**Kick-off memo: musical wheeled puppy toy**

We need a battery-powered puppy on wheels for children of 6 to 18 months. It sings, rolls about on its own so that a crawling child follows it, and is also towed on a leash. The child feeds it fruit coins and it names each one. It is a cheap toy. We plan 100,000 a year; processes and suppliers are open.

What it must do:
- Drive forward at 0.15 to 0.25 m/s on smooth indoor floors, and also spin on the spot.
- Be towed, or pushed either way by hand, without harm. If it runs against a wall it must not fall over.
- Tell five coins apart, whichever way up they are fed. It swallows all five (40 g) and gives them back through a door that opens without tools.
- Offer seven keys (three letters, three numbers, one song), a choice of off, quiet and loud, and a choice of two languages. The letter and number keys, the ears and the tail light up.

Limits:
- At most 210 mm long, 140 mm wide and 200 mm high, to suit the gift box.
- Under 600 g with cells, without coins and leash.
- 4.5 V from household AA cells (14.5 x 50.5 mm at most). The cells must be out of a child's reach, and a reversed cell must do no harm.
- ASTM F963, with the pull test raised to 70 N on anything a child can grip: no loose piece that fits the 31.7 mm small parts cylinder, and a leash cord under 300 mm.

The designer's answer:

**What the brief comes down to**

Three load cases shape the toy. A child pulls with 70 N on an ear, the tail or the leash's anchor. The toy stalls with its nose on a wall while the motor still pushes. A child tows or shoves it while the gears stand still. The puppy weighs about 500 g, or 4.9 N. I plan for about 3 N on the front support and 1 N on each rear wheel.

**1. Coins in front, drive behind, cells low**

Five coins of 38 x 10.8 mm need a straight way down, so mouth, neck and chest belong to them. The three cells lie flat in the belly, with their axes 19.8 mm above the floor. The motor lies lengthwise above them, and the gears stand over the rear axle. The speaker fills the rump.

**2. Code the coin on its rim**

A pattern on the face would depend on how the coin is turned, and an electronic tag costs money in every coin. A rim reads the same at every turn. Three bands, each full or cut back 1.6 mm, give seven codes that are not blank. Three are the same upside down and the other four form two pairs, which makes exactly five coins readable either way up.

Three detector switches stand 3.6 mm apart beside the slot. They close at 0.7 mm. A full band presses them at least 1.25 mm and a cut one at most 0.35 mm.

**3. Let the coin fall flat**

Behind the slot the coin tips onto a 33° ramp and drops through a 39.2 x 44.5 mm chute. With its walls the chute just fits the neck's 48.4 mm bore. Five coins stack 54 mm high, from the bin's floor at 29 mm to about 84 mm. That is just under the ramp's brink at 87 mm, so the fifth still goes in.

The chest hatch swings 90° on a 3 mm steel pin, and a sprung leaf on the bin lets go at about 5 N.

**4. One motor for driving and spinning**

Two motors would steer simply. But one gear case is 23.4 mm wide, and two would take 46.8 of the 49 mm between the rear wheel arches, leaving no way for the wires. A second motor also costs money.

So the left wheel is pressed on the axle, and the right one is driven through a ratchet of 12 teeth and two pawls. Forward, both wheels push. In reverse only the left one drives, while a sprung drag plate holds the right: 2.6 N x 11.4 mm x 0.27 friction = 8 mN m. I estimate that the spin asks about 5 of it.

**5. A caster carries the front**

Four wheels on the floor would fight the spin. In reverse the clutch passes at least 14 mN m, which is 0.8 N at the tyre, or 61 mN m about the other wheel 76 mm away. Front wheels dragged sideways 79 mm ahead of the axle would resist with 3 N x 0.3 x 79 mm = 71 mN m.

An 8 mm roller with 4 mm of trail carries the chest instead. Its swivel bears on a round tip 2 mm across, to keep friction small. The front wheels hang 1.5 mm above the floor and catch the toy when it tips.

**6. Four gear stages set the speed**

A 130-size motor turns at about 8,100 rpm under load. Stages of 8:24, 10:28, 10:28 and 10:30 give 70.6:1, so the 35 mm wheels make 115 rpm: π x 35 x 115 / 60 = 211 mm/s. With one 10:28 stage less it would run at about 0.4 m/s, even though the heavier load slows the motor.

Acetal and PA6 alternate along the train, so no gear runs on its own material.

**7. A clutch that is weaker backward**

A 4 N spring holds the output gear on a six-toothed dog, whose teeth bear 5.2 mm from the axis.
- Driving forward, on 40° flanks: 4 x 5.2 x tan(40° + 8.5 to 16°) = 24 to 31 mN m. I estimate that running asks about 19: 11 to roll and 8 of drag. Flanks of 53° would hold to 54, and on a very slick wall the puppy rears from about 45.
- Towed or in reverse, on 25° ramps: 14 to 18 mN m, about 1 N at the tyre. A tow on the leash slips the clutch, or on a slick floor the left tyre, instead of turning the gears. When the toy is pushed backward the steep flanks bear, so the motor may turn along, but the clutch still limits the load on the gears.

At these torques the teeth begin to climb. Over their height of 0.6 mm the spring rises from 4 to 4.8 N, so they let go at a fifth more: at up to 37 mN m forward and 22 backward.

At 37 mN m, with 66 % efficiency, the motor gives 37 / (70.6 x 0.66) = 0.8 mN m. Its stall torque is about 2.7, so the clutch slips before the motor stalls.

**8. Grips that must hold 70 N**

- Each ear has two tabs, screwed to the rear head from inside and braced by 45° gussets.
- The tail's flange, 19.2 x 17.6 mm, is shut in a groove between the body halves.
- The collar carries the leash's ball. Two keys beside the ball and one at the rear stand in notches of the body, so a pull ahead or sideways goes into its shells. A pull up presses the ring against the head.

**9. Keys, sliders and cells**

Six translucent caps slide in the flanks over silicone domes with carbon pills. They travel 1.3 mm, and the contact closes 0.4 mm earlier. The back key's flange lands on a ledge of the shells, which spares the main board.

One knob serves both slide switches, and the slot in the shell stops it before the switch does.

The battery door has two hooks and an M2.5 screw into a trapped nut. At each plus end a guard stands 0.2 mm prouder than the free contact finger, so a reversed cell never touches it.

**Making it at 100,000 a year**

- *Shells, inner housings, wheels, collar and coins:* injection-moulded ABS. Body and head are 2.5 mm thick, inner mouldings mostly 1.5 mm. The body is a left and a right half, so most openings lie on the seam and the core forms them. Edges where the mould's halves shut on each other lean 3.5°.
- *Ears, tail, keys:* translucent ABS.
- *Gears, pawls, drag plate, caster:* moulded acetal; PA6 for crown gear, third gear and dog.
- *Tyres:* moulded TPE. *Key mats:* pressed silicone.
- *Axles:* cold-headed steel wire, 3 mm, with knurled 2.5 mm ends that pass the running bores untouched.
- *Contacts:* stamped spring steel, 0.3 mm, nickel-plated. *Springs:* coiled. *Boards:* four, of FR4.
- *Bought:* motor, speaker, slide and detector switches, lamps, pins, clip, washers, carbon pills, nut, door screw and 28 tapping screws.

**Wiring**

Every lead ends in a socket under the main board. The head's wires run down beside the chute and behind the bin. A ribbon serves each flank. The leads let the board stand 50 mm out of the shell while they are plugged in. A 0.75 A resettable fuse, not in the model yet, is to protect the supply.

**Order of assembly**

1. Weld tail, ball, coins, bone and wheels. Tyres and pawl hub go on before the wheels are closed.
2. Build axle and clutch, then close the gear case over motor and gears.
3. Fit nose, tongue and throat to the face; fix the ears to the rear head; close the head and add the collar.
4. Fit keys, knobs and boards into both body halves.
5. Lay gearbox, battery box, nut, caster, bin, speaker, tail and head into the left half.
6. Plug in the leads and slide in the main board. Plug in the right ribbon, close the body and drive six screws.
7. Fit drag spring, drag plate, front axle and wheels, then cells and door.

In service only the cells are meant to be reached. The wheels are pressed on outside the shells, so the body can't be opened unless the right-hand ones are pulled off.

**Check against the brief**

- Size: met, about 175 x 121 x 170 mm over nose, tail, ears and crown, within 210 x 140 x 200.
- Mass: met by estimate, 500 g of 600.
- Speed: met by calculation at 4.5 V, 0.21 m/s in a range of 0.15 to 0.25. Under about 3.4 V it falls below 0.15; how far down the cells must serve is a question for the buyer.
- Spin: to be tested; it rests on friction at tyre and drag plate. If the right wheel creeps, the drag spring must be stronger, which eats into the driving margin.
- Towing and pushing: met for strength; the clutch limits the load on the gears both ways, and nothing locks a wheel to the frame. 37 mN m / 7.5 mm = 5 N on a tooth 3 mm wide, about 13 MPa, where PA6 yields at 40 or more. How long the clutch's teeth last in towing is to be tested.
- Wall: to be tested, on a very slick wall too. I estimate that the puppy rears from about 60 mN m, but from about 45 on a slick one, and the clutch lets go at 37 at most. If drag and rolling took nothing of the torque, the front would lift from 3 N x 82 mm / 124 mm x 17.5 mm = 35 mN m, with the nose 124 mm up and the roller 82 mm ahead of the axle, so on a slick wall the puppy relies on what they take. That margin is thin, so the clutch must never be made stronger. A weaker one would eat into the driving margin, which is only about a quarter: 24 against 19. Whether the puppy drives without slipping the clutch is to be tested too. If it slips, the drag must come down toward the 5 mN m of the spin; if the puppy rears, more weight must go over the roller.
- Five coins, either way up: met in geometry; feeding is to be tested.
- Coins back without tools: met for the door, open for the coins: the puppy must be tipped well forward, and the last one or two may need a shake or a finger. A steeper bin floor would cost stacking height. The 3 mm left under the brink allow only about 6° instead of 2°, too little for coins to slide out by themselves. Unless the buyer accepts the tipping, the floor must slope by about 20° and the head must sit higher to make room for it.
- Keys, sliders, lights: met in layout; the flank boards carry the six lamps of the keys, but the boards' sockets and chips aren't drawn, nor the marks for letters, numbers, languages and fruits. All must be added before release.
- Supply, closed door, reversed cell: met, three AA cells of 1.5 V make 4.5 V, the door needs a screwdriver, and the guards stand 0.2 mm proud of the contacts.
- 70 N pull: to be tested. Ear tabs and collar are the tightest: an estimated 32 to 33 MPa in tabs and ring, and about 40 in the web of the collar's ball if the leash pulls straight up, against a yield of 45. First mouldings are pulled before the tools are hardened, so that whatever gives can still be thickened.
- Small parts: coins met at 38 mm against 31.7; whatever a pull might loosen waits for that test.
- Cord: met, about 240 mm of 300.
- Rest of ASTM F963: not shown; loudness, drop, torque and compression need tests, through which the battery door must stay shut.
- Cost: not costed; tools, pieces and assembly have to be quoted first.

design.py (build123d, millimetres) builds the pieces and their assembly, and ends with product, the parts list, where each made piece names the folder of its shop programs. Its other words: bodies: what moves as one, the first standing still; joins: how the copies of a body hold; joints: a tree, each at 0 in the pose drawn; couples: gears, screws, belts and cables; followers: pushed along until they touch; rolls: how it runs on the floor; cables: drawn only; order: each copy with the way it comes from, and how far; show: about six seconds of the product at work; along: threaded on before the wire is fixed; beside: lies by the product; bends: pressed aside as the other moves; limbs: a latch, tab or flap that bends as part of its piece; yearly: how many are made in a year; spec: the ratings, loads, sizes and flows of such a product; turn: leaves its place by turning; drives: what moves each axis; tools: tool points with their payload. Part 1 of 4:

FILE: design.py
"""Musical feeding puppy on wheels. x points to the tail, y to the puppy's right, z up."""
import math
from functools import cache

from build123d import *


WALL = 2.5  # body and head shells
THIN = 1.5  # inner mouldings and ribs
DRAFT = 0.7  # degrees, wherever no other is given
SHUT = 3.5  # degrees, on the edges of openings where the mould's halves shut on each other
CORNER = THIN / 2  # inside corners of the inner mouldings
GAP = 0.3  # round buttons, doors and whatever passes through a shell
LEAD = 0.6  # chamfer on pegs and at the mouths of their sockets
WELD_H, WELD_FOOT, WELD_TIP = 0.3, 0.5, 0.1  # the ridge of an ultrasonic weld; each joint stands as it does before the horn closes it by WELD_H

# ---- Skin. Each mass is a rounded lump: centre x, y, z; reach to the front, back, side, top and bottom; fullness (2 is an ellipsoid)
BODY_LUMPS = {
    "chest": (-34, 0, 42, 33, 35, 48, 33, 34, 2.3),
    "waist": (-4, 0, 40, 35, 37, 38, 39, 29, 2.6),
    "rump": (30, 0, 37, 49, 39, 41, 50, 29, 2.4),
    "neck": (-30, 0, 62, 34, 24, 32, 38, 19, 2.2),
}
HEAD_LUMPS = {
    "skull": (-48, 0, 136, 37, 42, 42, 34, 37, 2.1),
    "jowls": (-56, 0, 106, 30, 39, 46, 26, 28, 2),
    "lip": (-86, 8, 117, 12, 20, 12, 9, 7, 2.2),
    "bridge": (-83, 0, 123, 14, 20, 8, 8, 9, 2),
    "chin": (-79, 0, 89, 11, 20, 20, 16, 12, 2.1),
    "eyeball": (-73, 17, 133, 9, 20, 8, 10, 9, 2),
}
BODY_BLEND, HEAD_BLEND = 3.5, 1.6
BODY_HEART, HEAD_HEART_Z = (-8, 0, 47), 118
SEAM_X = -37  # parting of face and rear head; the neck's axis
BELLY_Z = 10.5

# ---- Collar and ball, in the collar's own frame
COLLAR_TOP_Z, COLLAR_TILT = 85, 15
COLLAR_D, COLLAR_BORE, COLLAR_H = 64, 60, 10
COLLAR_FRAME = Location((SEAM_X, 0, COLLAR_TOP_Z), (0, -COLLAR_TILT, 0))
COLLAR_EDGE = [(-34, -2.2), (-26, 1.35, 8), (-14, 1, 20), (15, -3.9, 30), (34, -4)]  # its top, as (x, z, corner radius), follows the jowls
COLLAR_FRONT_T = 2.4  # its wall behind the ball
FRONT_KEY_X, FRONT_KEY_Y, FRONT_KEY_R, FRONT_KEY_Z = (-23, -19), (19.2, 23.8), (29.3, 31.2), -COLLAR_H - WALL - GAP  # a key on each side of the ball takes its pull into the body
BALL_D, BALL_X, BALL_Z, SOCKET_D, BALL_BAND = 19, -43, -8.5, 6, 1.6
NECK_D, NECK_BORE, NECK_FOOT_Z = 52.4, 48.4, 67
NECK_LUG_D, NECK_LUG_X, NECK_LUG_TOP = 57.2, (-44, -20), 69.8  # a flange on each side of the neck, in a groove of the body

# ---- Face: half outlines as (y, z), from the top down
MOUTH = [(0, 110.5), (8, 109.2), (15, 108.6), (23, 108.7), (27, 106), (28, 102), (25.5, 96.5), (20.5, 91.5), (16, 87), (9, 83), (0, 81.5)]
MOUTH_BACK_X, LIP_X, LIP_Z = -75, -89, 81.5
NOSE = [(0, 131), (6, 130.3), (10.5, 127.5), (11.5, 124), (9.5, 120.5), (5, 117.8), (2, 115), (0, 114)]
NOSE_SEAT_X, NOSE_H, NOSE_Z, NOSTRIL_Y = -90, 12.5, 124, 4.7
NOSE_SCREWS = [(-4.2, NOSE_Z), (4.2, NOSE_Z)]
NOSE_ROOM = [(0, 129.2), (5.5, 128.6), (8.8, 126.6), (9.5, 124.2), (8, 122), (4, 119.6), (0, 117.8)]
EYE = [(18, 144.5), (12.5, 141.5), (9.8, 134), (13, 127.5), (18.5, 124.3), (23.5, 123.6), (27.5, 126), (28.5, 131), (26.7, 137.5), (23, 143)]
EYE_RISE = 0.6
TONGUE = [(0, 93), (4, 94.3), (9, 94.6), (12.5, 92.8), (11.8, 89), (7.5, 85.2), (0, 83.3)]
TONGUE_ROOM = [(0, 91.9), (4, 92.7), (8.3, 93.1), (10.5, 92), (9.9, 89.6), (6.3, 86.4), (0, 84.9)]
TONGUE_H, TONGUE_Z, CREASE_R, CREASE_DEEP = 6.5, 89.5, 2, 0.6
EAR_REACH = (27, 28, 32, 40, 47, 46, 36, 24, 21, 27, 33, 34, 31, 30, 30, 28)  # from its crown to its rim, evenly round from the rear over the top
EAR_AT, EAR_LEAN, EAR_H, EAR_SKIRT, EAR_FULL, EAR_WALL = (-34, -30, 117), 12, 29, 0.5, 3, 2.2
EAR_RIM_R = 0.4  # where the rim lies along the head and would run out thin
EAR_FRAME = Location(EAR_AT, (90 - EAR_LEAN, 0, 0))

# ---- Tail: rows of (height above its root, shift to the rear, half length, half width), in its own frame
TAIL_FRAME = Location((53.5, 0, 80), (0, 20, 0))
TAIL_ROWS = [(-9, 0, 7, 7), (-4, 0, 7, 7), (1, 0, 7.1, 7.1), (6, 0.6, 8, 7.6), (11, 1.2, 9.4, 8.6), (16, 0.8, 10.6, 9.6), (21, -0.2, 11.3, 10.2), (26, -1.4, 11.2, 10.2)]
TAIL_TIP, TAIL_WALL = 11, 1.6
DOWEL_D, TAIL_DOWELS = 1.8, [(1, 12), (-1.5, 28)]
TAIL_FLANGE_FRAME = Location((0, 0, -5.1), (0, 18, 0))  # it lies along the rump's skin
TAIL_FLANGE_L, TAIL_FLANGE_W, TAIL_FLANGE_CORNER, TAIL_FLANGE_T = 19.2, 17.6, 5, 2.2

# ---- Wheels
WHEEL_D = 35
AXLE_D, AXLE_END_D, AXLE_CHAMFER, AXLE_STEP_L = 3, 2.5, 0.3, 0.5
REAR_X, REAR_Z, FRONT_X, FRONT_Z = 43, WHEEL_D / 2, -36, 19
REAR_Y, FRONT_Y, BAND_Y = (27.5, 50), (31, 54), (33.5, 42.5)  # inner and outer faces
ARCH_D, ARCH_GAP = 38.6, 1
WHEEL_WALL, WHEEL_FACE_T, BAND_SEAT_D, BAND_RIBS = 1.7, 1.8, 32, 48
WHEEL_CORNER = 2  # inside, between side and face
PRESS_BORE, PRESS_L, RUN_BORE = AXLE_END_D - 0.04, 10, AXLE_D + 0.12
REAR_HUB_Y, FRONT_HUB_Y, RATCHET_TEETH, RATCHET_R = 31.5, 33.4, 12, (13.6, 14.2)
PAWL_T, PAWL_H, PAWL_ROOT, PAWL_PRESS, PAWL_HUB_D, PAWL_Y = 0.8, 3, (2.2, 12.3), 0.2, 6.4, (38.3, 47.7)
REAR_AXLE_Y, FRONT_AXLE_HALF = (WHEEL_FACE_T - REAR_Y[1], PAWL_Y[1] - THIN), FRONT_Y[1] - WHEEL_FACE_T  # each tip bottoms in its hub
DRAG_D, DRAG_Y, DRAG_LEG_D, DRAG_LEG_AT, DRAG_LEG_Y = 24, (31.6, BAND_Y[0] - WELD_H), 2.5, (6.5, 5.5), 21
DRAG_SPRING_D, DRAG_WIRE, DRAG_SPRING_FREE = 8.4, 0.5, 11.2  # 2.6 N

# ---- Tapping screws: head across, head high, pilot, clearance, boss
SCREWS = {2.6: (4.9, 2.16, 2.1, 2.9, 5.5), 2.2: (4.2, 1.83, 1.75, 2.4, 4.6)}
WELL_D, WELL_FLOOR, WELL_MOUTH_R = 5.4, 2.5, 0.3
BODY_SCREWS = [(-60.3, 60.5, 10), (-54.3, 18.7, 0), (-1, 77.5, 0), (25, 80.5, 0), (61, 33, 0), (-8.5, 33.3, -14)]  # x, z, and the y at which boss and well meet
WELL_RAMP_Y, WELL_RAMP_W, WELL_RAMP_TURN = 10.5, 4.6, 220  # the well under the hatch leaves the chest by a ramp: where it starts, its width, and the way out
HEAD_SCREWS = [(s * y, z, x) for y, z, x in ((13, 153, -50), (15, 121, -54)) for s in (1, -1)]  # y, z, and the x at which boss and well meet
EAR_SCREWS, EAR_TAB_W, EAR_TAB_T, EAR_LAMP = [(-30, 122), (-24, 148)], 9, 1.7, (-0.5, 14, 22)  # (y, z) on the left; the lamp in the ear's frame
EAR_WEB_T, EAR_GUSSET_UP = 1.3, 9  # webs and gussets; a gusset runs out on its tab this far above the screw
TONGUE_PAD_X = -76
PEG_D, PEG_IN, SOCKET_BOSS_D = 3, 4, 5.5  # pegs by which the shells trap inner mouldings

# ---- Flanks: outlines as (x, z, corner radius); depths are distances from the middle plane
PANEL = [(9, 72.5), (21, 74), (33, 72.5), (43, 67.8), (51, 61.5), (55, 53), (53, 44), (45, 40), (31, 43.4), (21, 44.8), (11, 43), (-2, 39.4), (-10, 44), (-13, 53), (-9, 62), (-1, 68.2)]
PANEL_DEEP = 0.7
BUTTONS = {
    "triangle": [(0, 66.5, 3), (-8, 41, 3), (16, 48.5, 3)],
    "pentagon": [(22, 72, 3), (11.5, 64, 3), (15.5, 52, 3), (28.5, 52, 3), (32.5, 64, 3)],
    "apple": [(44.5, 60), (40, 65, 3), (34.2, 57, 7), (38, 46.5, 7), (44, 44, 4), (50, 47, 7), (53, 57, 7), (49, 64, 2.5)],
}
KEYS = {"triangle": (2, 52), "pentagon": (22, 60), "apple": (42, 52)}
FEET = {"triangle": [(2, 44.2), (1, 63.4)], "pentagon": [(13.6, 58), (30.4, 58)], "apple": [(43, 44.7), (40.3, 63.4)]}
BUTTON_PROUD, BUTTON_CROWN_R, BUTTON_WALL = 1.8, 45, 1.2
BUTTON_SEAT, KEY_H, KEY_TRAVEL, MAT_T = 27.8, 4, 1.3, 0.8  # the contact closes 0.4 before the feet land
PILL_D, PILL_T, PILL_Z = 2.5, 0.5, KEY_TRAVEL - 0.4  # the carbon pill under each dome
BOARD_T, FLANK_BOARD_AT = 1.2, 24
FLANK_BOARD = [(-5, 42, 2), (14, 42, 1), (14, 34.5, 1), (29, 34.5, 1), (29, 42, 1), (49, 42, 2), (49, 63, 2), (42, 71.2, 2), (2, 71.2, 2), (-5, 63, 2)]
FLANK_SCREWS, FLANK_LAMP_UP = [(5, 68), (39, 68), (22, 46.5)], 6.5
SLIDER_AT, KNOB_L, KNOB_W, KNOB_R, KNOB_TOP, SLIDER_FLOOR, SLIDER_STEP = (21.5, 38.5), 9, 6.6, 2.6, 44, 39, 2
KNOB_SEAT, KNOB_FLANGE_T = SLIDER_FLOOR - 0.7 * WALL - 0.15, 1.1
SLIDER_WAYS = {"left": 3, "right": 2}  # off, quiet, loud; English, Spanish
MARK_Z, MARK_PITCH, MARK_R, MARK_W, MARK_DEEP = 47, 5.6, (1.4, 2.4, 3.4), 0.45, 0.3  # the marks of off, quiet and loud
BACK_BUTTON_X, BACK_BUTTON_D, BACK_BUTTON_TOP, BACK_SEAT_Z = 11.5, 15, 88.5, 82
BACK_FLANGE_D, BACK_FLANGE_T, LEDGE_T = 17.4, 1.3, 2.2  # the flange lands on a ledge of the shells

# ---- Hatch: half outline as (y, z, corner radius)
HATCH = [(0, 57.3, 40), (17, 53.2, 25), (30, 53, 1.8), (30, 23.8, 5), (0, 23.2, 0)]  # the upper corners are tighter so that it swings
HINGE_AT, HINGE_PIN_D, HINGE_PIN_Z, HATCH_SWING = (-57.9, -22.9), 3, (28.5, 52.5), 90
KNUCKLE_D, KNUCKLE_Z, KNUCKLE_FOOT_Z, HINGE_RELIEF = 6.6, (32.8, 48), 26.8, 3.2  # the bin's knuckle lies between the hatch's two
HATCH_BACK_X, HEEL_D, HEEL_BACK = -55.6, 13.4, 0.6
GRIP_Z = 37
LATCH_Z, LATCH_X, LATCH_ROOT, LATCH_Y, LATCH_T, BARB = (42, 51), -52.5, -35, 30.7, 1.6, 0.7

# ---- Coins: which of the rim's three bands are full, from the bottom up
COIN_D, COIN_STEP, BAND_H, COIN_LID_D, COIN_LID_T = 38, 1.6, 3.6, 32.2, 1.5
COIN_H, COIN_FIELD, LID_PAD_D = 3 * BAND_H, 0.6, 3
COIN_CODES = {"Plain coin": (1, 1, 1), "Banana coin": (1, 0, 1), "Apple coin": (0, 1, 1), "Orange coin": (0, 1, 0), "Melon coin": (1, 0, 0)}
FED_COIN_X, ORANGE_AT, APPLE_AT, MELON_AT, LEAN, LEAN_WAY = -80, (183, -30), (174, -25), (259, -8), 45, 188

# ---- Throat, reader and bin. A coin is read as it enters, tips onto a ramp before its edge is through the mouth, and slides off the ramp's brink nearly flat
SLOT_W, SLOT_Z, THROAT_X, THROAT_TOP = COIN_D + 0.4, (96.5, 96.5 + COIN_H + 0.6), MOUTH_BACK_X + WALL + 0.1, 113.2
SLOT_FLARE_X, GATE_X, LEDGE_X, LEDGE_Y = MOUTH_BACK_X + 0.7, -64, -68.5, 16  # the slot's roof rises behind its edge; so far the walls centre a coin, and two ledges keep it level
RAMP_AT, RAMP_ANGLE, RAMP_TOP, RAMP_T, BRINK_X, BRINK_L = (-52, 85.4), 33, 95, 1.8, -54.8, 16
CHUTE_X, CHUTE_HALF, CHUTE_WAIST_Z, CHUTE_FOOT_Z = (-59.2, -14.7), 19.6, 75.5, 65
THROAT_PEG_X, THROAT_PEG_Y, THROAT_PEG_Z = (-69, -13.5), (28, 8), SLOT_Z[0] - THIN / 2  # pegs at the front and at the rear
LID_SCREWS = [(-55, -22.6), (-26, 21.2)]
DETECTOR_L, DETECTOR_H, DETECTOR_T, DETECTOR_REACH, DETECTOR_TRAVEL, DETECTOR_PINS = 5.7, 4.1, 2.1, 2.2, 2.05, 3.6  # two-way detector switch; it closes after 0.7
READER_X, READER_Y, READER_Z = -69.3, 19.6, SLOT_Z[0] + COIN_H / 2  # the middle switch's face: a full band presses it 1.25 at least, a cut one 0.35 at most
READER_BOARD_X, READER_BOARD_Y, READER_TAB_X = (-3, 12), READER_Y + DETECTOR_H, (1.5, 9)
READER_PADS_X, READER_PADS_UP, READER_PAD_PITCH = 8, 3, 3.6
BIN_X, BIN_HALF, BIN_FLOOR_Z, BIN_SLOPE, BIN_TOP = (-55.5, -12), 20, 29.2, 2, 64.5
BIN_BOWL_X, BIN_BOWL_FLARE = -35.8, 10  # low down, its rear is a bowl that clears a screw's tube and the battery's terminal
BIN_PEG_Z, BIN_PEG_Y, BIN_PEG_D, BIN_REST = 59, 24.4, 4.5, (-40, 34)
BIN_PEGS = [(x, BIN_PEG_Z) for x in (-47, -22)]

# ---- Battery box for three AA cells (IEC LR6, 14.5 x 50.5 at most)
CELL_D, CELL_L, CELL_PITCH, CELL_X, CELL_Z = 14.3, 50.3, 14.7, 5.4, 19.8
DOOR_Z, BAY_TOP, BAY_HALF, DOOR_SCREW_X, RETAINER_D = (9.8, 12.3), 27.2, 22.3, -26.3, 5
NUT_AF, NUT_Z = 5, (15, 17)  # ISO 4032 M2.5
CONTACT_T, CONTACT_W, CONTACT_FOOT, TAIL_W, TAIL_UP, TAIL_BARB = 0.3, 13.6, 12.5, 3, {1: 5, 2: THIN}, 0.2
FINGER_W, FINGER_ROOT, FINGER_L, FINGER_ANGLE, FINGER_FREE = 5.4, 14.5, 7.8, 2.2, 8.3  # degrees on a cell and free: 4 N, and 1.4 N on the shortest cell
FINGER_SLOT, FINGER_BEND_R, SOLDER_EYE_Z, SOLDER_EYE_D = 0.8, 4 * CONTACT_T, 30.6, 1.2
GUARD_W, GUARD_T, GUARD_Z = 6.4, 1.65, CELL_Z + 3.1  # at each plus end, 0.2 prouder than the free finger: only a cell's button (5.5 across, 1 high) reaches under it
BAY_X = (CELL_X - CELL_L / 2 - 0.6, CELL_X + CELL_L / 2 + 0.6)
BOX_X, BOX_HALF, BOX_TOP = (BAY_X[0] - THIN, BAY_X[1] + THIN), BAY_HALF + THIN, BAY_TOP + THIN
BOX_PEGS, DOOR_TAB, DOOR_HOOK_Y, DOOR_HOOK_T, DOOR_END_X = [(-1, BAY_TOP), (16, BAY_TOP)], (4, 6, 12), (15.2, 22), 1.8, BOX_X[1] + 2.6  # the tab: past the screw, half width there and at its root

# ---- Gearbox: module 0.5, 8:24, 10:28, 10:28, 10:30 = 70.6:1, about 115 rpm and 0.21 m/s
MODULE, SHIFT, PIN_D, GEAR_BORE = 0.5, 0.3, 2, 2.2
MOTOR_TEETH, CROWN_TEETH, PINION_TEETH, WHEEL_TEETH, OUTPUT_TEETH = 8, 24, 10, 28, 30
THIRD_Z = REAR_Z + MODULE * (PINION_TEETH + OUTPUT_TEETH) / 2 + 0.1
SECOND_Z = THIRD_Z + MODULE * (PINION_TEETH + WHEEL_TEETH) / 2 + 0.1
CROWN_Z = SECOND_Z + MODULE * (PINION_TEETH + WHEEL_TEETH) / 2 + 0.1
PIN_Y, HUB_Y, CROWN_Y, SECOND_Y, THIRD_Y, OUTPUT_Y = (-7.4, 12.6), (-4.7, 9.5), (-4.25, -2.75), (-0.4, 2), (2.6, 5), (6.2, 9.2)
CLUTCH_TEETH, CLUTCH_TOOTH_H, CLUTCH_TOOTH_TIP, CLUTCH_R, CLUTCH_FLANKS = 6, 0.6, 0.5, (3.2, 5.2), (40, 25)  # degrees: driving forward, and overrunning or in reverse
CLUTCH_SPRING_D, CLUTCH_WIRE, CLUTCH_SPRING_Y, CLUTCH_SPRING_FREE = 4.4, 0.45, (-6.25, 1.5), 10.75  # 4 N
OUTPUT_HUB_D, DOG_SEAT_D, AXLE_FLANGE_D, AXLE_FLANGE_Y = 4.8, 3.3, 5, (11.95, 12.75)
WASHER_T, CLIP_T, CLIP_GROOVE_D = 0.5, 0.4, 2.42  # ISO 7089 M3, and the 1/8 inch E-clip of ASME B18.27, whose shallow groove can be rolled
MOTOR_X, MOTOR_D, MOTOR_FLATS, MOTOR_L, MOTOR_TAB = 29.8, 20.1, 15.1, 25, 6.6
PINION_Z, PINION_BORE = (4, 9), 1.96  # along the motor's shaft
CASE_DEEP = {"left": 7.6, "right": 12.8}
CASE_R = 8.3  # inside, round the output gear
CASE_ROOM = [(REAR_X - CASE_R, REAR_Z - CASE_R, CASE_R - 0.1), (REAR_X + CASE_R, REAR_Z - CASE_R, CASE_R - 0.1), (REAR_X + CASE_R, CROWN_Z + 10.2, 6), (MOTOR_X - MOTOR_L - 0.1, CROWN_Z + 10.2, 1), (MOTOR_X - MOTOR_L - 0.1, CROWN_Z - 10.2, 1), (REAR_X - CASE_R, CROWN_Z - 10.2, 2.3)]
CASE_EARS = [((26, 32.2), (0, 1)), ((55.8, 24), (-1, 0)), ((26, 61.4), (0, -1))]  # each screw, and the way to the wall
BEARING_D = 6.4
GEAR_GATE_D, GATE_POCKET_D, GATE_POCKET_DEEP = 2.8, 3.5, 0.6  # the stub of each gear's ring gate runs free in a pocket of the right half

# ---- Caster
CASTER_X, CASTER_TRAIL, ROLLER_D, ROLLER_W = -43, 4, 8, 3
HOUSING, HOUSING_Z = [(-55.5, 0, 22), (-51, -12, 3), (-31.8, -12, 1), (-31.8, 12, 1), (-51, 12, 3)], 5
SWIVEL_D, SWIVEL_Z, SWIVEL_DISC_Z, SWIVEL_FLAT = 19, (6.5, 10.2), (6.9, 9.6), 0.8  # the disc's chamber, the disc, and the flat on its edge that takes the gate
SWIVEL_STEM_D, SWIVEL_TIP_D, SWIVEL_RIB_Z, PIVOT_Z = 3, 2, 22, 24.4  # the stem's round tip carries the chest, so that it swivels under 3 N with about 0.9 mN m
ROLLER_PIN_Y, ROLLER_PIN_HEAD = (-3.8, 4), (3.2, 0.7)

# ---- Main board and speaker
MAIN_X, MAIN_HALF, MAIN_Z, FORK_X, FORK_Y, MAT_PIP_Y = (4, 43), 21, 73.6, (8, 37), 16, 5.1
SOCKETS = {"battery": (32.5, -14), "motor": (32.5, 14), "left flank": (21, -17.4), "right flank": (21, 17.4), "reader": (7.6, 12.5), "ears": (7.6, -12.5), "speaker": (39.4, -3.2), "tail": (39.4, 3.2)}
FLANK_SOCKET, LOOM_AT, CORE_D = (22, 53), (-38.8, 22.6), 0.8  # where the ribbons end; the gap on the right of the chute; the signal wires
SPEAKER_X, SPEAKER_Z, SPEAKER_D = 61, 52, 28

# ---- Leash
BONE_AT, BONE_KNOB_D, BONE_KNOBS, BONE_SHAFT_D, BONE_WALL, BONE_HORN_X = (52, 92), 22, (29, 8), 19, 1.8, 15
BONE_DOWELS = [(-22, 0), (22, 0)]
LEASH_LOOP = [(0, 0, 18), (0, 0, 25), (2, 14, 32), (12, 36, 14), (36, 60, 2), (70, 56, 2), (88, 26, 2), (84, -6, 2), (72, -22, 3)]  # the cord, from the bone
CORD_D, PLUG_D, PLUG_L, PLUG_AT = 3, 10, 12, (96, 66)


# ---------------------------------------------------------------- Drafted features and sculpted skins

CUT, KEEP = Mode.SUBTRACT, Mode.INTERSECT
UP, DOWN = (Align.CENTER, Align.CENTER, Align.MIN), (Align.CENTER, Align.CENTER, Align.MAX)
TOP, SIDE, END = Plane.XY, Plane.XZ, Plane.YZ  # sketch planes; depth runs along +z, -y and +x


def rect(u0, u1, v0, v1, r=0):
    return [(u0, v0, r), (u1, v0, r), (u1, v1, r), (u0, v1, r)]


def both(half):
    """A whole outline from its half."""
    return [*half, *[(-p[0], *p[1:]) for p in half[::-1] if p[0]]]


def polar(r, degrees, about=(0, 0)):
    return about[0] + r * math.cos(math.radians(degrees)), about[1] + r * math.sin(math.radians(degrees))


def slope(depth, degrees=DRAFT):
    return abs(depth) * math.tan(math.radians(degrees))


def corners(points):
    """Each corner of (u, v, radius) points, with the ways to its two neighbours."""
    spots = [Vector(*p[:2]) for p in points]
    for k, (spot, p) in enumerate(zip(spots, points)):
        yield spot, (spots[k - 1] - spot).normalized(), (spots[(k + 1) % len(spots)] - spot).normalized(), p[2] if len(p) > 2 else 0


def grown(points, by):
    """The outline moved outward."""
    turn = math.copysign(1, sum(a[0] * b[1] - a[1] * b[0] for a, b in zip(points, [*points[1:], points[0]])))
    out = []
    for spot, back, on, r in corners(points):
        n0, n1 = Vector(-back.Y, back.X) * turn, Vector(on.Y, -on.X) * turn
        moved = spot + (n0 + n1) * (by / (1 + n0.dot(n1)))
        out.append((moved.X, moved.Y, r and max(r + math.copysign(1, turn * on.cross(back).Z) * by, 0.2)))
    return out


def outline(points, smooth=False):
    """A closed wire: a spline through the points, or lines with rounded corners."""
    if smooth:
        return Wire([Edge.make_spline([Vector(*p[:2]) for p in points], periodic=True, parameters=list(range(len(points) + 1)))])
    bends = []
    for spot, back, on, r in corners(points):
        half = math.radians(back.get_angle(on)) / 2
        leg = r / math.tan(half)
        bends.append((spot + back * leg, r and spot + (back + on).normalized() * (r / math.sin(half) - r), spot + on * leg))
    edges = []
    for (start, crest, end), following in zip(bends, [*bends[1:], bends[0]]):
        edges += [Edge.make_three_point_arc(start, crest, end)] if crest else []
        edges.append(Edge.make_line(end, following[0]))
    return Wire(edges)


def prism(plane, points, w0, w1, draft=DRAFT, smooth=False):
    """The outline at depth w0, drawn to w1 and narrowing by the draft."""
    if not draft:
        return Solid.extrude(Face(plane.offset(w0) * outline(points, smooth)), plane.z_dir * (w1 - w0))
    return Solid.make_loft([plane.offset(w0) * outline(points, smooth), plane.offset(w1) * outline(grown(points, -slope(w1 - w0, draft)), smooth)], ruled=True)


def post(plane, at, d, w0, w1, draft=DRAFT):
    """A round post or hole, d across at depth w0, narrowing by the draft toward w1."""
    foot = Plane(plane.from_local_coords((*at, w0)), x_dir=plane.x_dir, z_dir=plane.z_dir * math.copysign(1, w1 - w0))
    return Solid.make_cone(d / 2, d / 2 - slope(w1 - w0, draft), abs(w1 - w0), foot) if draft else Solid.make_cylinder(d / 2, abs(w1 - w0), foot)


def pointed(plane, at, d, w0, w1, lead=LEAD):
    """A straight peg from w0, chamfered at its tip w1."""
    neck = w1 - math.copysign(lead, w1 - w0)
    return post(plane, at, d, w0, neck, 0) + post(plane, at, d, neck, w1, 45)


def mouthed(plane, at, d, w0, w1, lead=LEAD, draft=0):
    """A hole to w1, chamfered at its mouth w0; it is straight unless a draft is given."""
    neck = w0 + math.copysign(lead, w1 - w0)
    return post(plane, at, d + 2 * lead, w0, neck, 45) + post(plane, at, d, neck, w1, draft)


def turned(points):
    """A half section of (radius, z, corner radius) points, revolved about z."""
    return Solid.revolve(Face(SIDE * outline(points)), 360, Axis.Z)


def dome(points, crown, high, full, skirt=0, lean=0):
    """A pillow on a smooth outline, rising along z to its crown; it stands on the plane z = lean * v, and a drafted skirt runs on below."""
    levels = [(-skirt * k / 3, 1 + slope(skirt * k / 3, 1.5) / 20) for k in (3, 2, 1) if skirt]
    for degrees in range(0, 90, 8):
        c, s = polar(1, degrees)
        reach = (c ** full + s ** full) ** (-1 / full)
        levels.append((high * s * reach, c * reach * (1 - slope(high * s * reach, 1.5) / 20)))
    wires = []
    for z, size in levels:
        ring = [(crown[0] + (p[0] - crown[0]) * size, crown[1] + (p[1] - crown[1]) * size) for p in points]
        wires.append(Wire([Edge.make_spline([Vector(u, v, z + lean * v) for u, v in ring], periodic=True, parameters=list(range(len(ring) + 1)))]))
    return Solid.make_loft(wires)


def blended(lumps, blend, x, y, z, seam=None):
    """About how far a point lies outside the blended lumps. With a seam, they run straight back to it, so that both halves draw along x."""
    total = 0
    for cx, cy, cz, front, back, side, top, bottom, full in lumps.values():
        along = x - cx if seam is None else x - seam if x > seam else min(x - cx, 0)
        rest = abs(along / (back if along > 0 else front)) ** full + abs((z - cz) / (top if z > cz else bottom)) ** full
        for across in {cy, -cy}:
            total += math.exp((1 - (rest + abs((y - across) / side) ** full) ** (1 / full)) * min(front, side, top, bottom) / blend)
    return -blend * math.log(total) + slope(y if seam is None else x - seam, 1.2)


def in_body(x, y, z):
    return blended(BODY_LUMPS, BODY_BLEND, x, y, z)


def in_head(x, y, z):
    return blended(HEAD_LUMPS, HEAD_BLEND, x, y, z, SEAM_X)


def on_skin(inside, start, way):
    """Where a line from within meets the skin, and the skin's normal there."""
    near, far = 0, 100
    for _ in range(22):
        mid = (near + far) / 2
        near, far = (mid, far) if inside(*(s + mid * w for s, w in zip(start, way))) < 0 else (near, mid)
    spot = Vector(start) + Vector(way) * near
    return spot, Vector([inside(*(spot + step)) - inside(*(spot - step)) for step in (Vector(0.2, 0, 0), Vector(0, 0.2, 0), Vector(0, 0, 0.2))]).normalized()


@cache
def net(part):
    """Sections through a half shell, from pole to pole, as points and normals; and the plane of its rim."""
    inside, heart, pole, pull, long, rows, columns = {
        "body": (in_body, BODY_HEART, (1, 0, 0), (0, -1, 0), 1.5, 49, 31),
        "face": (in_head, (SEAM_X, 0, HEAD_HEART_Z), (0, 1, 0), (-1, 0, 0), 0.8, 61, 71),
        "nape": (in_head, (SEAM_X, 0, HEAD_HEART_Z), (0, 1, 0), (1, 0, 0), 0.8, 61, 31),
    }[part]
    rim, sections = Plane(heart, x_dir=pole, z_dir=pull), []
    for i in range(rows):
        along, out = polar(1, 1.5 + 177 * i / (rows - 1))
        ways = [(rim.from_local_coords((along * long, *polar(out, 180 * j / (columns - 1)))) - rim.origin).normalized() for j in range(columns)]
        sections.append([on_skin(inside, heart, tuple(way)) for way in ways])
    return sections, rim


def closed(sheet):
    """The solid between a half shell's surface and its flat rim and ends."""
    edges = sheet.edges().sort_by(SortBy.LENGTH)
    chords = [Edge.make_line(e @ 0, e @ 1) for e in edges[:2]]
    return Solid(Shell([sheet, Face(Wire([*edges[2:], *chords])), *[Face(Wire(pair)) for pair in zip(edges, chords)]])).fix()


@cache
def skin(part, depth=0):
    """The solid within one half of the skin, depth under its surface."""
    sections, rim = net(part)
    rows = [[rim.to_local_coords(spot - normal * depth) for spot, normal in section] for section in sections]
    for row in rows:
        row[0].Z = row[-1].Z = 0
    for row in (rows[0], rows[-1]):
        tilt = (row[-1].X - row[0].X) / (row[-1].Y - row[0].Y)
        for p in row:
            p.X = row[0].X + tilt * (p.Y - row[0].Y)
    return rim * closed(Face.make_surface_from_array_of_points(rows, tol=0.1, min_deg=3))


def flipped(shape):
    """The same on the puppy's other side."""
    return shape.mirror(SIDE)


def parting_faces(form, plane):
    return [f for f in form.faces().filter_by(plane) if abs(plane.to_local_coords(f.center()).Z) < 0.01]


def rim_face(form, plane):
    """The flat face of a half that lies in its parting plane."""
    return max(parting_faces(form, plane), key=lambda f: f.area)


def hollowed(form, room, plane):
    """The half shell between a form and the room inside it, open at their parting plane."""
    rim, mouth = parting_faces(form, plane), parting_faces(room, plane)
    walls = [f for f in [*form.faces(), *room.faces()] if f not in rim + mouth]
    return Solid(Shell([*walls, *(Sketch(rim) - mouth).faces()])).fix()


def lip(form, plane, wall):
    """The inner half of a shell's rim, standing 1.2 past the parting; form(depth) is the solid under its skin."""
    return [Solid.extrude(f, plane.z_dir * -1.2) for f in (rim_face(form(wall / 2 + 0.05), plane) - rim_face(form(0.9 * wall), plane)).faces()]


def rebate(form, plane, wall):
    """The room for that lip in the other half."""
    return [Solid.extrude(f, plane.z_dir * 1.4) for f in (rim_face(form(wall / 2 - 0.1), plane) - rim_face(form(wall + 0.3), plane)).faces()]


def dowelled(half, plane, spots, form, wall, pegs):
    """A half shell ready for welding: with pegs, or with their holes and its rim cut back to the weld's ridge."""
    line = lambda depth, up: Pos(plane.z_dir * up) * rim_face(form(wall / 2 + depth), plane).outer_wire()
    with BuildPart() as shell:
        add(half)
        add([post(plane, at, DOWEL_D + 2.1, 0, 15, -1) & form(wall / 2) for at in spots])
        if pegs:
            add([pointed(plane, at, DOWEL_D, 0, -3, 0.4) for at in spots])
        else:
            split(bisect_by=plane.offset(WELD_H))
            add([post(plane, at, DOWEL_D + 0.08, 0, 4) for at in spots], mode=CUT)
            outer, inner = (Solid.make_loft([line(s * WELD_TIP / 2, 0), line(s * WELD_FOOT / 2, WELD_H)], ruled=True) for s in (-1, 1))
            add(outer - inner)
    return shell.part


def edges_within(part, x, y, z):
    """The edges that lie wholly between these limits."""
    inside = lambda spot: all(low < at < high for at, (low, high) in zip(spot, (x, y, z)))
    return part.edges().filter_by(lambda edge: all(inside(edge @ t) for t in (0, 0.5, 1)))


def weld_ring(r, foot, way=1):
    """The weld's ridge on a round rim."""
    return turned([(r - WELD_FOOT / 2, foot), (r + WELD_FOOT / 2, foot), (r + WELD_TIP / 2, foot + way * WELD_H), (r - WELD_TIP / 2, foot + way * WELD_H)])


def coil(d, wire, length):
    """The room that a fitted coil spring takes."""
    with BuildPart() as spring:
        with BuildSketch():
            Circle(d / 2)
            Circle(d / 2 - wire, mode=CUT)
        extrude(amount=length)
    return spring.part


def boss(plane, at, size, w0, w1):
    """A screw boss from its tip at w0 back to the wall."""
    return post(plane, at, SCREWS[size][4], w0, w1, -0.55)


def pilot(plane, at, size, w0, w1):
    return post(plane, at, SCREWS[size][2], w0, w1, 0.55)


def clearance(plane, at, size, w0, w1):
    return post(plane, at, SCREWS[size][3], w0, w1, 0)


def well(plane, at, w0, w1, more=0):
    """The bore down to a screw's head, whose seat lies WELL_FLOOR from w0; more thickens it toward the tube round it."""
    return post(plane, at, WELL_D + 2 * more, w0 + math.copysign(max(WELL_FLOOR - 2 * more, 0), w1 - w0), w1, -0.58)


# ---------------------------------------------------------------- Body: each half is built on the left, and the right one is mirrored

ARCHES = [((FRONT_X, FRONT_Z), FRONT_Y[0] - ARCH_GAP), ((REAR_X, REAR_Z), REAR_Y[0] - ARCH_GAP)]
REAR_FLOOR = ARCHES[1][1]


def pill(at, long, wide):
    return rect(at[0] - long / 2, at[0] + long / 2, at[1] - wide / 2, at[1] + wide / 2, wide / 2 - 0.2)


@cache
def body_form(depth):
    """The left half of the body as one solid, depth under its surface."""
    front, rear = (COLLAR_FRAME * Pos(u, 0, -COLLAR_H - depth) for u in (-45, 45))
    with BuildPart() as form:
        add(skin("body", depth))
        add(prism(SIDE, [(front.position.X, front.position.Z), (rear.position.X, rear.position.Z), (rear.position.X, 110), (front.position.X, 110)], -1, 50, -DRAFT), mode=CUT)  # seat of the collar
        add(prism(SIDE, rect(-70, 70, 0, BELLY_Z + depth), -1, 40, -DRAFT), mode=CUT)
        add([post(SIDE, at, ARCH_D + 1.6 * depth, floor - 0.8 * depth, 60, -1) for at, floor in ARCHES], mode=CUT)
        add(prism(SIDE, pill(SLIDER_AT, 16.6 + 1.4 * depth, 9 + 1.4 * depth), SLIDER_FLOOR - 0.7 * depth, 46, -2), mode=CUT)
    return form.part


def caster_chamber():
    """The room of the swivel's disc, with the holes under and over it"""
    at = (CASTER_X, 0)
    bearings = [post(TOP, at, SWIVEL_STEM_D + 0.2, SWIVEL_Z[1] - 0.5, BELLY_Z + WALL + 1, 0), post(TOP, at, SWIVEL_TIP_D + 0.2, SWIVEL_RIB_Z - 1, PIVOT_Z, 0)]
    return [post(TOP, at, SWIVEL_D + 0.5, 0, 20, 0) & prism(SIDE, rect(-60, -30, *SWIVEL_Z), -2, 11), post(TOP, at, SWIVEL_D - 2.4, HOUSING_Z - 3, SWIVEL_Z[0] + 0.5, 0), *bearings]


def pivot_pad(end):
    """The stem's tip bears under it. It belongs to the left half, and reaches over the seam."""
    return prism(SIDE, rect(CASTER_X - 1.8, CASTER_X + 1.8, PIVOT_Z, PIVOT_Z + 1.8), 0, end, 0 if end < 0 else -0.5)


def door_tab_room():
    """The recess of the battery door's tab, and above it the rooms of the retainer, the screw and the nut, which the two shells shut in."""
    at, rim, half = (DOOR_SCREW_X, 0), DOOR_Z[1], NUT_AF / 2 + 0.1
    tab = prism(TOP, grown(door_plan(), GAP), 2, rim + 1, 0) & prism(SIDE, rect(-40, -15, 0, rim + 0.18), -2, BOX_HALF + 2)
    nut = [(DOOR_SCREW_X + u, y) for u, y in both([(half, 2), (half, -1.5), (1.7, -2.05), (1.35, -32)])]
    return [tab, post(TOP, at, RETAINER_D + 0.6, 10, rim + 0.8, 0), post(TOP, at, 2.8, 10, NUT_Z[1] + 3, 0), prism(TOP, nut, NUT_Z[0] - 1, NUT_Z[1] + 1, 0) & prism(SIDE, rect(-40, -15, NUT_Z[0] - 0.05, NUT_Z[1] + 0.25), -2, 32, 0.55) & body_form(WALL)]


def hatch_opening(side):
    window = prism(END, both(HATCH), -75, HATCH_BACK_X + GAP, 0)
    if side == "right":
        return [window, prism(SIDE, rect(-66, LATCH_X, LATCH_Z[0] - 0.5, LATCH_Z[1] + 0.5), 25, LATCH_Y + 0.3)]  # way of the hatch's hook
    return [window, post(TOP, HINGE_AT, HEEL_D + 0.5, 20, 60, 0) & prism(END, both(HATCH), HINGE_AT[0], -50, 0)]  # way of the hatch's heel


def notch(outline_at_end, end):
    """An opening from the parting to its end, with edges that lean for the mould's shut-off."""
    return prism(SIDE, outline_at_end, end, -2, -SHUT)


def body_openings(side):
    """What else is open toward the parting, and so is formed by the core."""
    return [
        post(TOP, (SEAM_X, 0), NECK_D + 0.4, NECK_FOOT_Z - 1.9, 95, 0),
        COLLAR_FRAME * notch(rect(COLLAR_BORE / 2 - 0.1, COLLAR_D / 2, -COLLAR_H - 3.2, 0), 2.7),  # notch for the collar's rear key
        COLLAR_FRAME * (notch(grown(rect(*FRONT_KEY_X, FRONT_KEY_Z - GAP, 0), 0.1), FRONT_KEY_Y[1] + 0.2) & post(TOP, (0, 0), 2 * FRONT_KEY_R[1] + 0.4, -2 * COLLAR_H, COLLAR_H, 0)),  # and for a front key
        post(TOP, (BACK_BUTTON_X, 0), BACK_BUTTON_D + 2 * GAP, MAIN_Z, 95, 0),
        TAIL_FRAME * post(TOP, (0, 0), 2 * TAIL_ROWS[0][2] + 0.8, -14, 20, 0),
        prism(SIDE, rect(BOX_X[0] - 0.45, BOX_X[1] + 0.45, 2, 22), -2, BOX_HALF + GAP),  # battery box
        *door_tab_room(),
        notch(rect(BOX_X[1] - 2, DOOR_END_X + 0.05, 2, 16), BOX_HALF + GAP),
        prism(SIDE, rect(BOX_X[1] - 2, DOOR_END_X + 2.3, 13, 18), -2, DOOR_HOOK_Y[1] + GAP),  # ledge for the door's hooks
        prism(SIDE, rect(BOX_X[1], REAR_X + CASE_R + THIN + 1.1, 2, 20), -2, CASE_DEEP[side] + THIN + GAP, SHUT),  # the gear case shows under the belly
        post(SIDE, (REAR_X, REAR_Z), BEARING_D + 0.15, REAR_FLOOR + 0.2, -2, -DRAFT),
        *[prism(SIDE, rect(SPEAKER_X - 1.5, 75, SPEAKER_Z + up - 1.35, SPEAKER_Z + up + 1.35), -2, math.sqrt(10.5 ** 2 - up ** 2), SHUT) for up in range(-8, 9, 4)],  # grille
        *caster_chamber(),
    ]


def body_sockets():
    """Place and depth of each socket, the peg that it takes, and its boss"""
    return [*[(at, BIN_PEG_Y, BIN_PEG_D, BIN_PEG_D + 4) for at in BIN_PEGS], *[(at, BOX_HALF + 0.1, PEG_D, SOCKET_BOSS_D) for at in BOX_PEGS]]


def pocket(outside, inside, start):
    """Ribs round a groove that is open toward the parting."""
    return prism(SIDE, outside, start, 45, -0.5) - prism(SIDE, inside, start - 1, 46, 0.5)


def tail_flange_section(more=0):
    return grown(rect(-TAIL_FLANGE_L / 2, TAIL_FLANGE_L / 2, -TAIL_FLANGE_T, 0), more)


def body_pockets():
    """They hold the flanges of neck, back button and tail from above and below"""
    (x0, x1), under, over = NECK_LUG_X, NECK_FOOT_Z - 0.15, NECK_LUG_TOP + 0.15
    neck = [(x0 - 2, under - 1.6), (x1 + 2, under - 1.6), (x1 + 2, over + LEDGE_T), (SEAM_X + 6, over + LEDGE_T), (SEAM_X + 6, 78), (x0 - 2, 78)]
    r, ledge, tail = BACK_FLANGE_D / 2 + GAP, BACK_SEAT_Z - BACK_FLANGE_T - KEY_TRAVEL - slope(BACK_FLANGE_D / 2 + 1, 0.5), TAIL_FLANGE_L / 2 + LEDGE_T
    button = lambda more, top: rect(BACK_BUTTON_X - r - more, BACK_BUTTON_X + r + more, ledge - more, top)
    around_tail = [(-tail, -TAIL_FLANGE_T - LEDGE_T), (tail - 2, -TAIL_FLANGE_T - LEDGE_T), (tail, -TAIL_FLANGE_T - 0.6), (tail, 8), (-tail, 8)]
    return [pocket(neck, rect(x0 - 0.25, x1 + 0.25, under - 0.2, over), 19), pocket(button(LEDGE_T, 95), button(0, BACK_SEAT_Z), -1), TAIL_FRAME * TAIL_FLANGE_FRAME * pocket(around_tail, tail_flange_section(0.12), -1)]

def fork_slot(x):
    """Takes the main board's edge."""
    half, z = BOARD_T / 2 + 0.03, MAIN_Z + BOARD_T / 2
    return prism(END, [(-y, z + up) for up, y in both([(half + 1.3, FORK_Y - 0.1), (half, FORK_Y + 1.2), (half, MAIN_HALF - 1.4)])], x - 2, x + 2, 0)


def slider_marks():
    """Engraved over the volume slider: the power sign, two waves and three."""
    x = SLIDER_AT[0]
    with BuildSketch() as marks:
        for middle, radii in ((x, MARK_R[:2]), (x + MARK_PITCH, MARK_R)):
            for r in radii:
                SlotArc(Edge.make_three_point_arc(*[polar(r, turn, (middle - sum(radii) / len(radii), MARK_Z)) for turn in (-35, 0, 35)]), MARK_W)
        SlotArc(Edge.make_three_point_arc(*[polar(MARK_R[0], turn, (x - MARK_PITCH, MARK_Z)) for turn in (130, 270, 50)]), MARK_W)
        with Locations((x - MARK_PITCH, MARK_Z + MARK_R[0])):
            SlotOverall(2, MARK_W, 90)
    floor = -on_skin(in_body, (x, 0, MARK_Z), (0, -1, 0))[0].Y - PANEL_DEEP - MARK_DEEP
    return [Solid.extrude(SIDE.offset(floor - 0.1) * face, (0, -2, 0)) for face in marks.faces()]


def well_ramp():
    """The well under the hatch grazes the chest; this ends its outer wall in a blunt edge."""
    r, frame = WELL_RAMP_W / 2, SIDE * Location(BODY_SCREWS[1][:2], (0, 0, WELL_RAMP_TURN))
    return frame * Solid.make_loft([TOP.offset(WELL_RAMP_Y + out) * outline(rect(-r, r + out, -r - slope(out), r + slope(out), r - 0.2)) for out in (0, 14)], ruled=True)


def body_ribs(side):
    """Bosses, sleeves and ribs that stand on the inside of the wall"""
    ribs = [prism(SIDE, grown(points, GAP + 1.2), BUTTON_SEAT, 45, -0.5) for points in BUTTONS.values()]
    ribs += [boss(SIDE, at, 2.2, FLANK_BOARD_AT, 45) for at in FLANK_SCREWS]
    ribs += [post(SIDE, at, d, tip, 48, -DRAFT) for at, tip, _, d in body_sockets()]
    ribs += [post(SIDE, BIN_REST, 4, BIN_HALF + THIN + 0.3, 35, -DRAFT)]  # keeps the bin upright
    ribs += [post(SIDE, (FRONT_X, FRONT_Z), 6, 24, 35, -DRAFT), post(SIDE, (REAR_X, REAR_Z), 10, REAR_FLOOR - 4, 30, -DRAFT)]
    ribs += [prism(SIDE, rect(CASTER_X - 2.8, CASTER_X + 2.8, SWIVEL_RIB_Z, PIVOT_Z - 0.2 * (side == "right")), -1, 32, -0.5)]  # upper bearing of the caster
    ribs += [prism(SIDE, rect(CASTER_X - 0.6, CASTER_X + 0.6, BELLY_Z, SWIVEL_RIB_Z + 1), SWIVEL_STEM_D, 32, -0.5)]  # the web that ties it to the belly
    ribs += [prism(SIDE, rect(x - 0.6, x + 0.6, MAIN_Z - 2.4, MAIN_Z + BOARD_T + 2.4), FORK_Y, 40, -0.5) for x in FORK_X]
    ribs += [*body_pockets(), prism(SIDE, rect(DOOR_SCREW_X - 5.2, BOX_X[0], BELLY_Z, NUT_Z[1] + 1.7), -1, 35, -0.5)]  # and the beam of the door's nut
    ribs += [prism(SIDE, rect(SPEAKER_X + 0.14, SPEAKER_X + 1.2, SPEAKER_Z - 17.4, 80), -1, 30, -0.5) - post(END, (0, SPEAKER_Z), SPEAKER_D - 4, 58, 65, 0)]  # baffle
    cradle = [prism(SIDE, rect(SPEAKER_X - 4, SPEAKER_X + 0.6, SPEAKER_Z + up - 0.6, SPEAKER_Z + up + 0.6), 7.5, 38, -0.5) - post(END, (0, SPEAKER_Z), SPEAKER_D + 0.2, SPEAKER_X - 3.2, 65, 0) for up in (-9, 9)]
    ribs += [*cradle, prism(SIDE, rect(SPEAKER_X - 4.3, SPEAKER_X - 3.2, SPEAKER_Z - 9.3, SPEAKER_Z + 9.3), 7.5, 38, -0.5)]
    if side == "right":
        return ribs + [well(SIDE, (x, z), meet or -1, 50, 1.3) for x, z, meet in BODY_SCREWS]
    ribs += [prism(SIDE, rect(-68, HINGE_AT[0] + 1.2, HINGE_PIN_Z[1] + 1.1, HINGE_PIN_Z[1] + 2.5), -HINGE_AT[1] - 1, 40, -DRAFT)]  # over the hinge pin
    return ribs + [pivot_pad(32), *[boss(SIDE, (x, z), 2.6, -meet or -1, 50) for x, z, meet in BODY_SCREWS]]


@cache
def body_outside():
    with BuildPart() as outside:
        add(body_form(0))
        add(prism(SIDE, PANEL, 25, 50, -1, True) - skin("body", PANEL_DEEP), mode=CUT)
        add(prism(TOP, HOUSING, HOUSING_Z - 1, 17, 0) & prism(SIDE, rect(-60, HOUSING[2][0] - 0.01, HOUSING_Z, 15), 0, 13))
        add(post(SIDE, (REAR_X, REAR_Z), 10.4, 12, REAR_FLOOR))  # seat of the axle's bearing
    return outside.part


def body_half(side):
    right = side == "right"
    with BuildPart() as room:
        add(body_form(WALL))
        fillet(room.faces().filter_by(GeomType.CONE).sort_by(Axis.X)[0].edges().sort_by(SortBy.LENGTH)[-1], WALL / 2)  # inside, where the front arch meets the flank
        for rib in body_ribs(side):
            add(rib, mode=CUT)
    with BuildPart() as half:
        add(hollowed(body_outside(), room.part, SIDE))
        if right:
            add(rebate(body_form, SIDE, WALL), mode=CUT)
            add([well(SIDE, (x, z), meet, 1, 1.3) for x, z, meet in BODY_SCREWS if meet < 0])
            add(Solid.make_sphere(22).moved(Pos(-78.4, -41.7, GRIP_Z)), mode=CUT)  # finger scoop
        else:
            add(lip(body_form, SIDE, WALL))
            add([prism(SIDE, rect(x0, x1, 10, 14), -2, 0, 0) for x0, x1 in ((CASTER_X - 2, CASTER_X + 2), (DOOR_SCREW_X - 5.2, BOX_X[0]))], mode=CUT)  # the lip ends beside the caster's stem and the door's tab
            add(slider_marks(), mode=CUT)
            add([pivot_pad(-2), *[boss(SIDE, (x, z), 2.6, -meet, 1) for x, z, meet in BODY_SCREWS if meet > 0]])
        for opening in (*hatch_opening(side), *body_openings(side)):
            add(opening, mode=CUT)
        add([prism(SIDE, grown(points, GAP), BUTTON_SEAT - 0.5, 46, 0.5) for points in BUTTONS.values()], mode=CUT)
        (x, z), reach = SLIDER_AT, (KNOB_L + SLIDER_STEP * (SLIDER_WAYS[side] - 1)) / 2 + 0.05  # the slot stops the knob before the switch does
        add(prism(SIDE, rect(x - reach, x + reach, z - KNOB_W / 2 - GAP, z + KNOB_W / 2 + GAP, KNOB_R), SLIDER_FLOOR - 3, SLIDER_FLOOR + 1, 0), mode=CUT)
        holes = [pilot(SIDE, at, 2.2, FLANK_BOARD_AT, FLANK_BOARD_AT + 6.3) for at in FLANK_SCREWS]
        holes += [mouthed(SIDE, at, peg + 0.15, tip, tip + PEG_IN + 0.5, draft=DRAFT) for at, tip, peg, _ in body_sockets()]
        holes += [post(SIDE, at, BIN_PEG_D, BIN_PEG_Y + PEG_IN, 48) & body_form(WALL) for at in BIN_PEGS]  # cored out
        holes += [mouthed(SIDE, (FRONT_X, FRONT_Z), RUN_BORE, 24, 31), mouthed(SIDE, (REAR_X, THIRD_Z), PEG_D + 0.2, REAR_FLOOR - 0.8 * WALL - 0.1, REAR_FLOOR + 1)]
        holes += [post(SIDE, (REAR_X, REAR_Z), BEARING_D + 1.8, REAR_FLOOR - 4, REAR_FLOOR - 3, 45)]  # leads the gear case's tube in
        holes += map(fork_slot, FORK_X)
        add(holes, mode=CUT)
        if right:
            add([post(SIDE, (REAR_X + s * DRAG_LEG_AT[0], REAR_Z + DRAG_LEG_AT[1]), DRAG_LEG_D + 0.2, REAR_FLOOR - 3, REAR_FLOOR + 1, 0) for s in (1, -1)], mode=CUT)  # for the drag plate's legs
            add([well_ramp(), *[well(SIDE, (x, z), meet, 55) for x, z, meet in BODY_SCREWS]], mode=CUT)
            add([clearance(SIDE, (x, z), 2.6, meet - 1, meet + 3) for x, z, meet in BODY_SCREWS], mode=CUT)
            add(SIDE * Location(BODY_SCREWS[1][:2], (0, 0, WELL_RAMP_TURN)) * prism(TOP, rect(0, 2.3, -1.3, 1.3), -1, 1.3, 0), mode=CUT)  # its hole opens into the rebate
            mouths = [edges_within(half, (x - WELL_D / 2 - 1, x + WELL_D / 2 + 1), (-50, -meet - WELL_FLOOR - 1), (z - WELL_D / 2 - 1, z + WELL_D / 2 + 1)) for x, z, meet in BODY_SCREWS if z > FRONT_Z]
            fillet([edges.sort_by(SortBy.LENGTH)[-1] for edges in mouths], WELL_MOUTH_R)
        else:
            add([pilot(SIDE, (x, z), 2.6, -meet, -meet + (9 if z < 20 else 15)) for x, z, meet in BODY_SCREWS], mode=CUT)
    return half.part


def make_body_left():
    return body_half("left")


def make_body_right():
    with BuildPart() as half:
        add(flipped(body_half("right")))
    return half.part


@cache
def chest(depth):
    """The front of the body, both halves."""
    half = skin("body", depth) & prism(END, rect(-45, 5, 12, 70), -80, -40, 0)
    return half.fuse(flipped(half))


def barb_room():
    """The mould reaches the barb through a nick in the hatch's edge"""
    plan = [(-75, 29.15), (LATCH_X - 1, 29.4), (LATCH_X, LATCH_Y - 0.3), (LATCH_X, 40), (-75, 40)]
    return prism(TOP, plan, 30, 60, 0) & prism(END, rect(25, 34, LATCH_Z[0] - 0.05, LATCH_Z[1] + 0.05), LATCH_X, -75, -SHUT)


def make_hatch():
    (x, y), r = HINGE_AT, KNUCKLE_D / 2
    with BuildPart() as hatch:
        add(chest(0))
        add(Solid.make_sphere(14).moved(Pos(-50.2, 23.2, GRIP_Z)) & prism(END, rect(15, 40, 25, 50), -70, -58, 0))  # raised grip
        add(chest(WALL), mode=CUT)
        add(prism(END, rect(-31, y - r - 0.6, *KNUCKLE_Z), x - HEEL_BACK, -66, -DRAFT) & chest(1))  # the heel, which stops flat on the bin
        add(prism(END, rect(-31, y, KNUCKLE_Z[0] - GAP, KNUCKLE_Z[1] + GAP), x - HEEL_BACK, -50, 0), mode=CUT)
        add(prism(END, grown(both(HATCH), -0.4), -75, HATCH_BACK_X, 0), mode=KEEP)
        add(prism(TOP, rect(x - 9, x + 9, y - 9, y - 4.5), 20, 60, 0) - post(TOP, HINGE_AT, HEEL_D, 19, 61, 0), mode=CUT)  # the heel clears the body as it swings
        add(post(TOP, HINGE_AT, KNUCKLE_D + 0.5, KNUCKLE_Z[0] - GAP, KNUCKLE_Z[1] + GAP, 0), mode=CUT)
        for z0, z1 in ((KNUCKLE_FOOT_Z, KNUCKLE_Z[0] - GAP), (KNUCKLE_Z[1] + GAP, HINGE_PIN_Z[1])):  # knuckles
            add(prism(TOP, [(x - 6, y - r - 0.1), (x + r, y - r, r - 0.1), (x + r, y + r, r - 0.1), (x - 6, y + r + 0.1)], z0, z1, 0) & prism(END, rect(-30, -18, z0, z1), x - 6, x + 4) & chest(1))
        add(mouthed(TOP, HINGE_AT, HINGE_PIN_D + 0.12, HINGE_PIN_Z[1], HINGE_PIN_Z[0] - 0.1, 0.3), mode=CUT)  # blind
        hook = [(-64, 25.8), (LATCH_X + 2.2, 26), (LATCH_X + 2.2, 29), (LATCH_X, LATCH_Y - 0.3), (-64, LATCH_Y - 0.3)]  # stout and short; the bin's leaf snaps in behind its barb
        add(prism(TOP, hook, *LATCH_Z, 0) & prism(END, rect(25, 33, *LATCH_Z), -64, LATCH_X + 4) & chest(1))
        add(prism(END, rect(BIN_HALF + 0.2, BIN_HALF + 2.2, *LATCH_Z), bin_front(LATCH_Z[0]), -70, -DRAFT) & chest(1) & Pos(-0.15, 0) * ahead_of_bin())  # stops on the bin
        add(barb_room(), mode=CUT)
    return hatch.part


def button_pad(shape):
    """The middle of a button's face, and the skin's normal there."""
    x, z = (sum(p[k] for p in BUTTONS[shape]) / len(BUTTONS[shape]) for k in (0, 1))
    spot, normal = on_skin(in_body, (x, 0, z), (0, -1, 0))
    return spot + normal * BUTTON_PROUD, normal


def button_form(shape, depth):
    top, normal = button_pad(shape)
    return prism(SIDE, grown(BUTTONS[shape], -depth), BUTTON_SEAT - 1 - depth, 48, 0.5) & Solid.make_sphere(BUTTON_CROWN_R - depth).moved(Pos(top - normal * BUTTON_CROWN_R))


def button(shape):
    with BuildPart() as room:  # hollow, round the stem
        add(button_form(shape, BUTTON_WALL))
        add(post(SIDE, KEYS[shape], 2.6, FLANK_BOARD_AT + KEY_H, 48, -0.5), mode=CUT)
        fillet(room.faces().filter_by(GeomType.SPHERE)[0].edges(), BUTTON_WALL / 2)
    with BuildPart() as cap:
        add(button_form(shape, 0))
        fillet(cap.faces().filter_by(GeomType.SPHERE)[0].edges(), 0.9)
        add(prism(SIDE, grown(BUTTONS[shape], 1), BUTTON_SEAT - 1, BUTTON_SEAT, 0))  # flange
        add(room.part, mode=CUT)
        add([post(SIDE, at, 1.5, BUTTON_SEAT - 1, FLANK_BOARD_AT + KEY_TRAVEL) for at in FEET[shape]])  # feet that land on the board
    return cap.part


def right_button(shape):
    with BuildPart() as cap:
        add(flipped(button(shape)))
    return cap.part


def make_button_a():
    return button("triangle")


def make_button_b():
    return button("pentagon")


def make_button_c():
    return button("apple")


def make_button_one():
    return right_button("triangle")


def make_button_two():
    return right_button("pentagon")


def make_button_three():
    return right_button("apple")


def make_back_button():
    """About its axis, with z = 0 at the seat of its flange. The flange lands on the shells' ledge, which also guides the skirt."""
    r, brim, top, key, foot = BACK_BUTTON_D / 2, BACK_FLANGE_D / 2, BACK_BUTTON_TOP - BACK_SEAT_Z, MAIN_Z + BOARD_T + KEY_H - BACK_SEAT_Z, -BACK_FLANGE_T - KEY_TRAVEL - 1.2
    with BuildPart() as cap:
        add(turned([(0, key), (1.4, key), (1.5, top - 1.4), (r - 1.3, top - 1.8, 0.5), (r - 1.15, foot), (r - 0.05, foot), (r + 0.02, -BACK_FLANGE_T), (brim, -BACK_FLANGE_T), (brim, -0.08), (r, -0.08), (r - 0.1, top - 0.5, 1.6), (0, top)]))
    return cap.part
